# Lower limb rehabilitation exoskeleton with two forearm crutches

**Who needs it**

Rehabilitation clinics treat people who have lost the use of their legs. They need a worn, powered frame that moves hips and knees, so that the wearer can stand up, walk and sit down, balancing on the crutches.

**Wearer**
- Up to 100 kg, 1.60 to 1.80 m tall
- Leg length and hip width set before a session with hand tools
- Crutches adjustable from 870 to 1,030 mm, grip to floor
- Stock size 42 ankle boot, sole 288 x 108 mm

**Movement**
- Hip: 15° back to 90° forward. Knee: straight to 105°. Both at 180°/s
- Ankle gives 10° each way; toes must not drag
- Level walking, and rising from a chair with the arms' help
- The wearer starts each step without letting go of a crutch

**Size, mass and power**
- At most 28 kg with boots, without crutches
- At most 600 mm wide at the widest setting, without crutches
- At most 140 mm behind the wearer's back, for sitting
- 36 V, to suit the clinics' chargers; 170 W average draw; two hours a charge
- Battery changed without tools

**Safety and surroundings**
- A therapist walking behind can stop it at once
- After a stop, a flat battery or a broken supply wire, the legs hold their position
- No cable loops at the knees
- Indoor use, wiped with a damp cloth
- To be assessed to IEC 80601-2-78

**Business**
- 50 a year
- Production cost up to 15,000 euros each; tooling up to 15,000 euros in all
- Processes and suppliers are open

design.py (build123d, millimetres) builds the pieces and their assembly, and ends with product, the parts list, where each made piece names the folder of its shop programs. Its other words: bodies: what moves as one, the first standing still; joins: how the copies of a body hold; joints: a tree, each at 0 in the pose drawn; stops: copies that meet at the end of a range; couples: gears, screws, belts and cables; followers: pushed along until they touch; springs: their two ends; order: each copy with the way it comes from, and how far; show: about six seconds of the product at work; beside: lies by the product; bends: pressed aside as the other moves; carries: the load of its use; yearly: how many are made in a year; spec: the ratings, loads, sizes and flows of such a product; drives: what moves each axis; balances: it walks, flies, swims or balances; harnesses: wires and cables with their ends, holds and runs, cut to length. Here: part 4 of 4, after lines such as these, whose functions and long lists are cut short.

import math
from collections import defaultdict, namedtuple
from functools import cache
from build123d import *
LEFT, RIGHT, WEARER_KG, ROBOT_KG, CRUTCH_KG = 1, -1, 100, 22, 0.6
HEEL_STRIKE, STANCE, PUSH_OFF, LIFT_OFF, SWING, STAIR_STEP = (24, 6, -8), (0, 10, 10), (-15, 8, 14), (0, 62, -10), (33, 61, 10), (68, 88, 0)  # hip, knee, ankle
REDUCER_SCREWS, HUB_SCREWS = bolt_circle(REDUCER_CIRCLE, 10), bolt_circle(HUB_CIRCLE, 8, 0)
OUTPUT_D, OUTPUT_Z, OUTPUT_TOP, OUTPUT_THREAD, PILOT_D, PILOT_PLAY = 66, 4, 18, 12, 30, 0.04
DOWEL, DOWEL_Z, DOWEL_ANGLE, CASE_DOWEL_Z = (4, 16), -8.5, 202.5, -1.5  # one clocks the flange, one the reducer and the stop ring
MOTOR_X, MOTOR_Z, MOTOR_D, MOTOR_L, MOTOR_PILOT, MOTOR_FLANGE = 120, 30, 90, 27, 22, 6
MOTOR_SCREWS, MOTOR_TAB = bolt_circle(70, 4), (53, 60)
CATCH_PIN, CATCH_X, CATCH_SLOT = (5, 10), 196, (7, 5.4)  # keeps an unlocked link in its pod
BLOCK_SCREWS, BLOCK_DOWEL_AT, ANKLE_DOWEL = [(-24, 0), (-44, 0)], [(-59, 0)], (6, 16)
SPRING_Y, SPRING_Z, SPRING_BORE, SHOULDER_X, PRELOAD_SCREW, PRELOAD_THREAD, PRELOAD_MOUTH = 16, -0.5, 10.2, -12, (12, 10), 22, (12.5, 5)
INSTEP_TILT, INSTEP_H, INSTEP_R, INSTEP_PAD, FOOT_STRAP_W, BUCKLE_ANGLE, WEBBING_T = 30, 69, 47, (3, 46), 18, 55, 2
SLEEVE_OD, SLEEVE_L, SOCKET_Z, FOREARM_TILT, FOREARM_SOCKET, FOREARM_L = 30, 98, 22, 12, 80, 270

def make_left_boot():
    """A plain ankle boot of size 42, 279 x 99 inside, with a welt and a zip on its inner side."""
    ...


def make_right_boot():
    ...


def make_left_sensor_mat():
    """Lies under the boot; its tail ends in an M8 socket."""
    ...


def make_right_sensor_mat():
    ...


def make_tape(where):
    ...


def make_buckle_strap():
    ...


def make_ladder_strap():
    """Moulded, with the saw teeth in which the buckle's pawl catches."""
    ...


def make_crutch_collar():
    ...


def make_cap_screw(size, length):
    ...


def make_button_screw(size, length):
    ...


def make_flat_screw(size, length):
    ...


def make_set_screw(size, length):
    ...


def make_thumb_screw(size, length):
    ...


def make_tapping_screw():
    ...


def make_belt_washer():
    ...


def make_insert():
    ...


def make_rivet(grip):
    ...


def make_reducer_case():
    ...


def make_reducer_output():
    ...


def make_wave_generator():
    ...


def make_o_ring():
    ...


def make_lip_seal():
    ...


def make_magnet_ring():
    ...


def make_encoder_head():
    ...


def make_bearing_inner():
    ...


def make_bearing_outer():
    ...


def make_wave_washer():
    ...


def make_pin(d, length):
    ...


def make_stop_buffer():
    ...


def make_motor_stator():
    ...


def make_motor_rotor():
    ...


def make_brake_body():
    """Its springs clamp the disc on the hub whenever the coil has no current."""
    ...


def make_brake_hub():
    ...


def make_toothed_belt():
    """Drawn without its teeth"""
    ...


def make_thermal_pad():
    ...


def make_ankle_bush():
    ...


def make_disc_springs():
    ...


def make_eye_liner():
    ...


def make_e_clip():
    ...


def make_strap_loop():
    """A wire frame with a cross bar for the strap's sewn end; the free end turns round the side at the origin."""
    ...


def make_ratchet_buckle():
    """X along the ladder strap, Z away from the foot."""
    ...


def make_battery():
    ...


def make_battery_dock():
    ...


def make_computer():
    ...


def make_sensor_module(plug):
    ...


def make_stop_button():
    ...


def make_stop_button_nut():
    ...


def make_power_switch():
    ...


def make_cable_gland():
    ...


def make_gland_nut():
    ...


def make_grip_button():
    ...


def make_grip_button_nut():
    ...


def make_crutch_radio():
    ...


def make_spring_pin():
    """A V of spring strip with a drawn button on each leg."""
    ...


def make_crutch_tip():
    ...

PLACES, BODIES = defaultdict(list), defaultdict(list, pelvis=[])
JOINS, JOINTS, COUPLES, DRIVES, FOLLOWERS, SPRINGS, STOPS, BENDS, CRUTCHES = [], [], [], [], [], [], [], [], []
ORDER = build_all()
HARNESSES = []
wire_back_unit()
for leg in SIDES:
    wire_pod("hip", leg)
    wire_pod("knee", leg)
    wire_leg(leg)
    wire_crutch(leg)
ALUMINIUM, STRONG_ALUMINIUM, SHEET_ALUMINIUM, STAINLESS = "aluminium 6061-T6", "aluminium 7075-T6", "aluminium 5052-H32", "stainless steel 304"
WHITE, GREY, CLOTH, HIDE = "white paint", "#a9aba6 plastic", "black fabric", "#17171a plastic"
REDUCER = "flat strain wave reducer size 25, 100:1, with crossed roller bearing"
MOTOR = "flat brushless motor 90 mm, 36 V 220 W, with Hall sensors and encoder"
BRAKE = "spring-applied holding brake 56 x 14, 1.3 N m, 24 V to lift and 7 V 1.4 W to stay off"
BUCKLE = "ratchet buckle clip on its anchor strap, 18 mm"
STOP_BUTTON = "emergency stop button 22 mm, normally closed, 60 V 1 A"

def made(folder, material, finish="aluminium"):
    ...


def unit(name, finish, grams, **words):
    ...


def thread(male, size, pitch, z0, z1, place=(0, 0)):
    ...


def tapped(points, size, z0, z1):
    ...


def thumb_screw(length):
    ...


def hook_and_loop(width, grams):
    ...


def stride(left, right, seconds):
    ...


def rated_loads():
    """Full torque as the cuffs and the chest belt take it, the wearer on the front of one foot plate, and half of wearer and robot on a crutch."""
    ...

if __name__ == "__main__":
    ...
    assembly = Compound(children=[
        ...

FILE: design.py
        *[place * make_crutch_collar() for place in PLACES["Crutch collar"]],  # Crutch collar
        *[place * make_reducer_case() for place in PLACES["Reducer case"]],  # Reducer case
        *[place * make_reducer_output() for place in PLACES["Reducer output"]],  # Reducer output
        *[place * make_wave_generator() for place in PLACES["Wave generator"]],  # Wave generator
        *[place * make_motor_stator() for place in PLACES["Motor stator"]],  # Motor stator
        *[place * make_motor_rotor() for place in PLACES["Motor rotor"]],  # Motor rotor
        *[place * make_brake_body() for place in PLACES["Brake body"]],  # Brake body
        *[place * make_brake_hub() for place in PLACES["Brake hub"]],  # Brake hub
        *[place * make_toothed_belt() for place in PLACES["Toothed belt"]],  # Toothed belt
        *[place * make_bearing_inner() for place in PLACES["Bearing inner ring"]],  # Bearing inner ring
        *[place * make_bearing_outer() for place in PLACES["Bearing outer ring"]],  # Bearing outer ring
        *[place * make_wave_washer() for place in PLACES["Wave washer"]],  # Wave washer
        *[place * make_o_ring() for place in PLACES["O-ring"]],  # O-ring
        *[place * make_lip_seal() for place in PLACES["Lip seal"]],  # Lip seal
        *[place * make_magnet_ring() for place in PLACES["Magnet ring"]],  # Magnet ring
        *[place * make_encoder_head() for place in PLACES["Encoder head"]],  # Encoder head
        *[place * make_pin(*CATCH_PIN) for place in PLACES["Catch pin"]],  # Catch pin
        *[place * make_pin(*ANKLE_DOWEL) for place in PLACES["Ankle dowel"]],  # Ankle dowel
        *[place * make_pin(*DOWEL) for place in PLACES["Dowel"]],  # Dowel

        *[place * make_stop_buffer() for place in PLACES["Stop buffer"]],  # Stop buffer
        *[place * make_thermal_pad() for place in PLACES["Thermal pad"]],  # Thermal pad
        *[place * make_ankle_bush() for place in PLACES["Ankle bush"]],  # Ankle bush
        *[place * make_e_clip() for place in PLACES["E-clip"]],  # E-clip
        *[place * make_disc_springs() for place in PLACES["Disc springs"]],  # Disc springs
        *[place * make_eye_liner() for place in PLACES["Eye liner"]],  # Eye liner
        *[place * make_left_boot() for place in PLACES["Left boot"]],  # Left boot
        *[place * make_right_boot() for place in PLACES["Right boot"]],  # Right boot
        *[place * make_belt_washer() for place in PLACES["Belt washer"]],  # Belt washer
        *[place * make_tape("chest") for place in PLACES["Chest tape"]],  # Chest tape
        *[place * make_tape("pelvic") for place in PLACES["Pelvic tape"]],  # Pelvic tape
        *[place * make_tape("thigh") for place in PLACES["Thigh tape"]],  # Thigh tape
        *[place * make_tape("shin") for place in PLACES["Shin tape"]],  # Shin tape
        *[place * make_left_sensor_mat() for place in PLACES["Left sensor mat"]],  # Left sensor mat
        *[place * make_right_sensor_mat() for place in PLACES["Right sensor mat"]],  # Right sensor mat
        *[place * make_buckle_strap() for place in PLACES["Buckle strap"]],  # Buckle strap
        *[place * make_ladder_strap() for place in PLACES["Ladder strap"]],  # Ladder strap
        *[place * make_ratchet_buckle() for place in PLACES["Ratchet buckle"]],  # Ratchet buckle
        *[place * make_strap_loop() for place in PLACES["Strap loop"]],  # Strap loop
        *[place * make_battery() for place in PLACES["Battery"]],  # Battery
        *[place * make_battery_dock() for place in PLACES["Battery dock"]],  # Battery dock
        *[place * make_computer() for place in PLACES["Computer"]],  # Computer
        *[place * make_sensor_module("JST GH 4") for place in PLACES["Inertial sensor"]],  # Inertial sensor
        *[place * make_sensor_module("JST GH 5") for place in PLACES["Radio"]],  # Radio
        *[place * make_stop_button() for place in PLACES["Stop button"]],  # Stop button
        *[place * make_stop_button_nut() for place in PLACES["Stop button nut"]],  # Stop button nut
        *[place * make_power_switch() for place in PLACES["Power switch"]],  # Power switch
        *[place * make_cable_gland() for place in PLACES["Cable gland"]],  # Cable gland
        *[place * make_gland_nut() for place in PLACES["Gland nut"]],  # Gland nut
        *[place * make_grip_button() for place in PLACES["Grip button"]],  # Grip button
        *[place * make_grip_button_nut() for place in PLACES["Grip button nut"]],  # Grip button nut
        *[place * make_crutch_radio() for place in PLACES["Crutch radio"]],  # Crutch radio
        *[place * make_spring_pin() for place in PLACES["Spring pin"]],  # Spring pin
        *[place * make_crutch_tip() for place in PLACES["Crutch tip"]],  # Crutch tip
        *[place * make_rivet(SLEEVE_OD) for place in PLACES["Rivet"]],  # Rivet
        *[place * make_rivet(2 * WEBBING_T) for place in PLACES["Strap rivet"]],  # Strap rivet
        *[place * make_insert() for place in PLACES["Insert"]],  # Insert
        *[place * make_tapping_screw() for place in PLACES["Tapping screw"]],  # Tapping screw
        *[place * make_cap_screw(5, 30) for place in PLACES["Reducer screw"]],  # Reducer screw
        *[place * make_cap_screw(3, 8) for place in PLACES["Encoder screw"]],  # Encoder screw
        *[place * make_cap_screw(3, 6) for place in PLACES["Board screw"]],  # Board screw
        *[place * make_cap_screw(4, 12) for place in PLACES["Plate screw"]],  # Plate screw
        *[place * make_cap_screw(4, 35) for place in PLACES["Cover screw"]],  # Cover screw
        *[place * make_cap_screw(4, 16) for place in PLACES["Lid screw"]],  # Lid screw
        *[place * make_cap_screw(4, 20) for place in PLACES["Clevis pin"]],  # Clevis pin
        *[place * make_flat_screw(3, 8) for place in PLACES["Clip screw"]],  # Clip screw
        *[place * make_flat_screw(6, 30) for place in PLACES["Hub screw"]],  # Hub screw
        *[place * make_flat_screw(6, 20) for place in PLACES["Frame screw"]],  # Frame screw
        *[place * make_flat_screw(5, 20) for place in PLACES["Cap screw"]],  # Cap screw
        *[place * make_flat_screw(5, 16) for place in PLACES["Block screw"]],  # Block screw
        *[place * make_flat_screw(5, 14) for place in PLACES["Lock screw"]],  # Lock screw
        *[place * make_button_screw(4, 6) for place in PLACES["Strap screw"]],  # Strap screw
        *[place * make_button_screw(4, 8) for place in PLACES["Button screw M4x8"]],  # Button screw M4x8
        *[place * make_button_screw(4, 10) for place in PLACES["Button screw M4x10"]],  # Button screw M4x10
        *[place * make_flat_screw(5, 12) for place in PLACES["Shell screw"]],  # Shell screw
        *[place * make_button_screw(6, 16) for place in PLACES["Upright screw"]],  # Upright screw
        *[place * make_button_screw(6, 12) for place in PLACES["Button screw M6x12"]],  # Button screw M6x12
        *[place * make_set_screw(4, 8) for place in PLACES["Pulley screw"]],  # Pulley screw
        *[place * make_set_screw(*PRELOAD_SCREW) for place in PLACES["Preload screw"]],  # Preload screw
        *[place * make_thumb_screw(4, 10) for place in PLACES["Battery thumb screw"]],  # Battery thumb screw
        *[place * make_thumb_screw(4, 30) for place in PLACES["Stop thumb screw"]],  # Stop thumb screw
        *[place * make_thumb_screw(4, 40) for place in PLACES["Arm thumb screw"]],  # Arm thumb screw
    ])

product = {
    "name": "Lower limb rehabilitation exoskeleton",
    "yearly": 50,
    "pieces": {
        "Pod body": made("pod_body", ALUMINIUM),
        "Pod cover": made("pod_cover", "PC-ABS", "white plastic"),
        "Stripe inlay": made("stripe_inlay", "acrylic", "#ee6a2c plastic"),
        "Output flange": made("output_flange", STRONG_ALUMINIUM),
        "Left hip ring": made("left_hip_ring", STRONG_ALUMINIUM),
        "Right hip ring": made("right_hip_ring", STRONG_ALUMINIUM),
        "Left knee ring": made("left_knee_ring", STRONG_ALUMINIUM),
        "Right knee ring": made("right_knee_ring", STRONG_ALUMINIUM),
        "Bearing carrier": made("bearing_carrier", ALUMINIUM),
        "Input shaft": made("input_shaft", "alloy steel 42CrMo4", "blackened steel"),  # from quenched and tempered bar
        "Guard tube": made("guard_tube", STAINLESS, "stainless steel"),
        "Joint pulley": made("joint_pulley", ALUMINIUM),
        "Motor pulley": made("motor_pulley", ALUMINIUM),
        "Motor plate": made("motor_plate", ALUMINIUM),
        "Cable horn": made("cable_horn", "PA12", "black plastic"),
        "Cable deck": made("cable_deck", "PA12", "black plastic"),
        "Wire grommet": made("wire_grommet", "PA12", "black plastic"),
        "Drive board": made("drive_board", "FR4", "green plastic"),
        "Power board": made("power_board", "FR4", "green plastic"),
        "Thigh link": made("thigh_link", STRONG_ALUMINIUM),
        "Shank link": made("shank_link", STRONG_ALUMINIUM),
        "Hip bracket": made("hip_bracket", STRONG_ALUMINIUM),
        "Link guide": made("link_guide", "acetal (POM)", "black plastic"),
        "Link cap": made("link_cap", ALUMINIUM),
        "Cuff bracket": made("cuff_bracket", STRONG_ALUMINIUM),
        "Groove clip": made("groove_clip", "PA12", GREY),
        "Ankle block": made("ankle_block", STRONG_ALUMINIUM),
        "Foot upright": made("foot_upright", STRONG_ALUMINIUM),
        "Ankle pin": made("ankle_pin", "stainless steel 303", "stainless steel"),
        "Heel plunger": made("heel_plunger", "phosphor bronze", "bronze"),
        "Toe plunger": made("toe_plunger", "phosphor bronze", "bronze"),
        "Ankle spring": made("ankle_spring", "spring steel", "steel"),
        "Left foot plate": made("left_foot_plate", STRONG_ALUMINIUM),
        "Right foot plate": made("right_foot_plate", STRONG_ALUMINIUM),
        "Tread": made("tread", "rubber", "black rubber"),
        "Toe pad": made("toe_pad", "foam", "black rubber"),
        "Strap tab": made("strap_tab", "leather", HIDE),
        "Instep pad": made("instep_pad", "leather", HIDE),
        "Chest belt": made("chest_belt", "fabric", CLOTH),
        "Chest flap": made("chest_flap", "fabric", CLOTH),
        "Chest pad": made("chest_pad", "foam", CLOTH),
        "Pelvic belt": made("pelvic_belt", "fabric", CLOTH),
        "Pelvic flap": made("pelvic_flap", "fabric", CLOTH),
        "Pelvic pad": made("pelvic_pad", "foam", CLOTH),
        "Thigh pad": made("thigh_pad", "foam", CLOTH),
        "Thigh shell": made("thigh_shell", STRONG_ALUMINIUM, "black paint"),
        "Thigh strap": made("thigh_strap", "fabric", CLOTH),
        "Shin pad": made("shin_pad", "foam", CLOTH),
        "Shin bolster": made("shin_bolster", "foam", CLOTH),
        "Shin shell": made("shin_shell", SHEET_ALUMINIUM),
        "Shin band": made("shin_band", SHEET_ALUMINIUM),
        "Shin strap": made("shin_strap", "fabric", CLOTH),
        "Shin bracket": made("shin_bracket", STRONG_ALUMINIUM),
        "Shin stop": made("shin_stop", ALUMINIUM),
        "Shin arm": made("shin_arm", STRONG_ALUMINIUM),
        "Shin clevis": made("shin_clevis", ALUMINIUM),
        "Pelvic arm": made("pelvic_arm", STRONG_ALUMINIUM),
        "Cross beam": made("cross_beam", STRONG_ALUMINIUM),
        "Back plate": made("back_plate", STRONG_ALUMINIUM),
        "Back pad": made("back_pad", "foam", CLOTH),
        "Back housing": made("back_housing", "PA12", WHITE),
        "Back lid": made("back_lid", "PA12", WHITE),
        "Upper tube": made("upper_tube", ALUMINIUM),
        "Lower tube": made("lower_tube", ALUMINIUM),
        "Forearm tube": made("forearm_tube", ALUMINIUM),
        "Crutch handle": made("crutch_handle", "PA12", GREY),
        "Grip cap": made("grip_cap", "PA12", GREY),
        "Forearm cuff": made("forearm_cuff", "PA12", GREY),
        "Crutch collar": made("crutch_collar", "PA12", GREY),
        "Reducer case": unit(REDUCER, "steel", 540),
        "Reducer output": unit(REDUCER, "steel", 240, threads=tapped(HUB_SCREWS, 6, OUTPUT_Z, OUTPUT_Z + OUTPUT_THREAD)),
        "Wave generator": unit(REDUCER, "steel", 90),
        "Motor stator": unit(MOTOR, "aluminium", 390, threads=tapped(MOTOR_SCREWS, 4, 0, 0.5 - MOTOR_FLANGE)),
        "Motor rotor": unit(MOTOR, "blackened steel", 220),
        "Brake body": unit(BRAKE, "zinc steel", 150),
        "Brake hub": unit(BRAKE, "steel", 11),
        "Toothed belt": unit("toothed belt HTD 350-5M-9", "black rubber", 11, material="rubber"),
        "Bearing inner ring": {"bought": "BEARING 6901"},
        "Bearing outer ring": {"bought": "BEARING 6901"},
        "Wave washer": unit("bearing preload wave washer 18 x 23.6, free height 2", "steel", 1, material="spring steel"),
        "O-ring": {"bought": "ORING 70x1.5"},
        "Lip seal": unit("lip seal 65 x 72 x 3 NBR", "black rubber", 5, material="rubber NBR"),
        "Magnet ring": unit("absolute encoder magnet ring 66 x 74", "blackened steel", 18),
        "Encoder head": unit("absolute encoder reading head, 17 bit SPI, 3.3 V", "green plastic", 4),
        "Catch pin": {"bought": "ISO2338 5x10"},
        "Ankle dowel": {"bought": "ISO2338 6x16"},
        "Dowel": {"bought": "ISO2338 4x16"},
        "Stop buffer": unit("round cord 4 x 4, polyurethane 90 Shore A", "black rubber", 0.1, material="TPU"),
        "Thermal pad": unit("self-adhesive thermal gap pad 22 x 26 x 5", "grey rubber", 12, material="silicone"),
        "Ankle bush": unit("flanged polymer bush 10 x 12 x 5 for 150 MPa", "black plastic", 0.5, material="PPS-GF40"),
        "E-clip": {"bought": "DIN6799 8"},
        "Disc springs": unit("disc springs DIN 2093 A10, a stack of 19 triples, free height 33.3", "blackened steel", 13, material="spring steel"),
        "Eye liner": unit("steel-backed PTFE slide strip 16 x 28 x 1", "dark grey plastic", 3),
        "Left boot": unit("leather ankle boot with side zip, size 42, left", HIDE, 380, material="leather"),
        "Right boot": unit("leather ankle boot with side zip, size 42, right", HIDE, 380, material="leather"),
        "Belt washer": unit("wide washer ISO 7093 4.3 x 12 x 1", "stainless steel", 0.8, material=STAINLESS),
        "Chest tape": hook_and_loop(75, 5),
        "Pelvic tape": hook_and_loop(50, 6),
        "Thigh tape": hook_and_loop(75, 5),
        "Shin tape": hook_and_loop(30, 3),
        "Left sensor mat": unit("foot pressure mat with heel and toe film sensors and M8 socket, 3.3 V, left", "black rubber", 40, material="rubber"),
        "Right sensor mat": unit("foot pressure mat with heel and toe film sensors and M8 socket, 3.3 V, right", "black rubber", 40, material="rubber"),
        "Ratchet buckle": unit(BUCKLE, "black plastic", 12, material="PA6"),
        "Buckle strap": unit(BUCKLE, "black plastic", 2, material="TPU"),
        "Ladder strap": unit("toothed ladder strap 18 x 220 for a ratchet buckle", "black plastic", 9, material="TPU"),
        "Strap loop": unit("welded wire loop for 75 mm webbing", "chrome", 20, material=STAINLESS),
        "Battery": unit("lithium-ion battery pack 36 V 10 Ah with BMS cell protection and thermistor", "dark grey plastic", 1700),
        "Battery dock": unit("battery dock connector 60 V 40 A with leads", "black plastic", 15),
        "Computer": unit("single-board computer with CAN, 5 V 2 W", "green plastic", 45),
        "Inertial sensor": unit("inertial sensor module, 3.3 V", "green plastic", 6),
        "Radio": unit("2.4 GHz radio module, 3.3 V", "blue plastic", 5),
        "Stop button": unit(STOP_BUTTON, "red plastic", 40, threads=[thread(True, 22, 1, 0, -14)]),
        "Stop button nut": unit("ring nut M22x1", "black plastic", 2, threads=[thread(False, 22, 1, 0, -5)]),
        "Power switch": {"bought": "SWITCH rocker"},
        "Cable gland": {"bought": "GLAND M16", "finish": "light grey plastic"},
        "Gland nut": {"bought": "ISO4035 M16x1.5"},
        "Grip button": unit("push button 12 mm, 24 V 0.1 A", "#2fb58a plastic", 6, threads=[thread(True, 12, 0.75, 0, -10)]),
        "Grip button nut": unit("ring nut M12x0.75", "steel", 1, threads=[thread(False, 12, 0.75, 0, -2.5)]),
        "Crutch radio": unit("2.4 GHz remote transmitter with its 3 V cell", "blue plastic", 12),
        "Spring pin": unit("double snap button 6 mm, V spring clip", "stainless steel", 4, material="spring steel", flexible=True),
        "Crutch tip": unit("rubber crutch tip for 19 mm tube", "grey rubber", 45, material="rubber"),
        "Rivet": {"bought": "RIVET 4x30"},
        "Strap rivet": {"bought": "RIVET 4x4"},
        "Insert": {"bought": "INSERT M4x8"},
        "Tapping screw": {"bought": "TAPPING 2.9x9.5"},
        "Reducer screw": {"bought": "ISO4762 M5x30"},
        "Encoder screw": {"bought": "ISO4762 M3x8"},
        "Board screw": {"bought": "ISO4762 M3x6"},
        "Plate screw": {"bought": "ISO4762 M4x12"},
        "Cover screw": {"bought": "ISO4762 M4x35"},
        "Lid screw": {"bought": "ISO4762 M4x16"},
        "Clevis pin": {"bought": "ISO4762 M4x20"},
        "Clip screw": {"bought": "ISO10642 M3x8"},
        "Hub screw": {"bought": "ISO10642 M6x30"},
        "Frame screw": {"bought": "ISO10642 M6x20"},
        "Cap screw": {"bought": "ISO10642 M5x20"},
        "Block screw": {"bought": "ISO10642 M5x16"},
        "Lock screw": {"bought": "ISO10642 M5x14"},
        "Strap screw": {"bought": "ISO7380 M4x6"},
        "Button screw M4x8": {"bought": "ISO7380 M4x8"},
        "Button screw M4x10": {"bought": "ISO7380 M4x10"},
        "Shell screw": {"bought": "ISO10642 M5x12"},
        "Upright screw": {"bought": "ISO7380 M6x16"},
        "Button screw M6x12": {"bought": "ISO7380 M6x12"},
        "Pulley screw": {"bought": "ISO4026 M4x8"},
        "Preload screw": {"bought": "ISO4026 M12x10"},
        "Battery thumb screw": thumb_screw(10),
        "Stop thumb screw": thumb_screw(30),
        "Arm thumb screw": thumb_screw(40),
    },
    "bodies": BODIES,
    "joins": JOINS,
    "joints": JOINTS,  # leg length, hip width, shin depth and crutch height are set by screws and pins, and drawn locked
    "stops": STOPS,
    "bends": BENDS,
    "couples": COUPLES,
    "followers": FOLLOWERS,
    "springs": SPRINGS,
    "drives": DRIVES,
    "harnesses": HARNESSES,
    "order": ORDER,
    "show": [stride(HEEL_STRIKE, PUSH_OFF, 0.9), stride(STANCE, LIFT_OFF, 0.7), stride(STANCE, SWING, 0.6), stride(PUSH_OFF, HEEL_STRIKE, 0.9),
             stride(LIFT_OFF, STANCE, 0.7), stride(STAIR_STEP, STANCE, 1.2), stride(SWING, STANCE, 0.9)],
    "carries": [{"on": ["Right boot-1"], "newtons": 9.81 * WEARER_KG}],
    "balances": True,
    "beside": CRUTCHES,
    "spec": {"grams": round(1000 * (ROBOT_KG + 2 * CRUTCH_KG)),
             "volts": 36, "watts": 170, "run_hours": 2, "loads": rated_loads()},
}
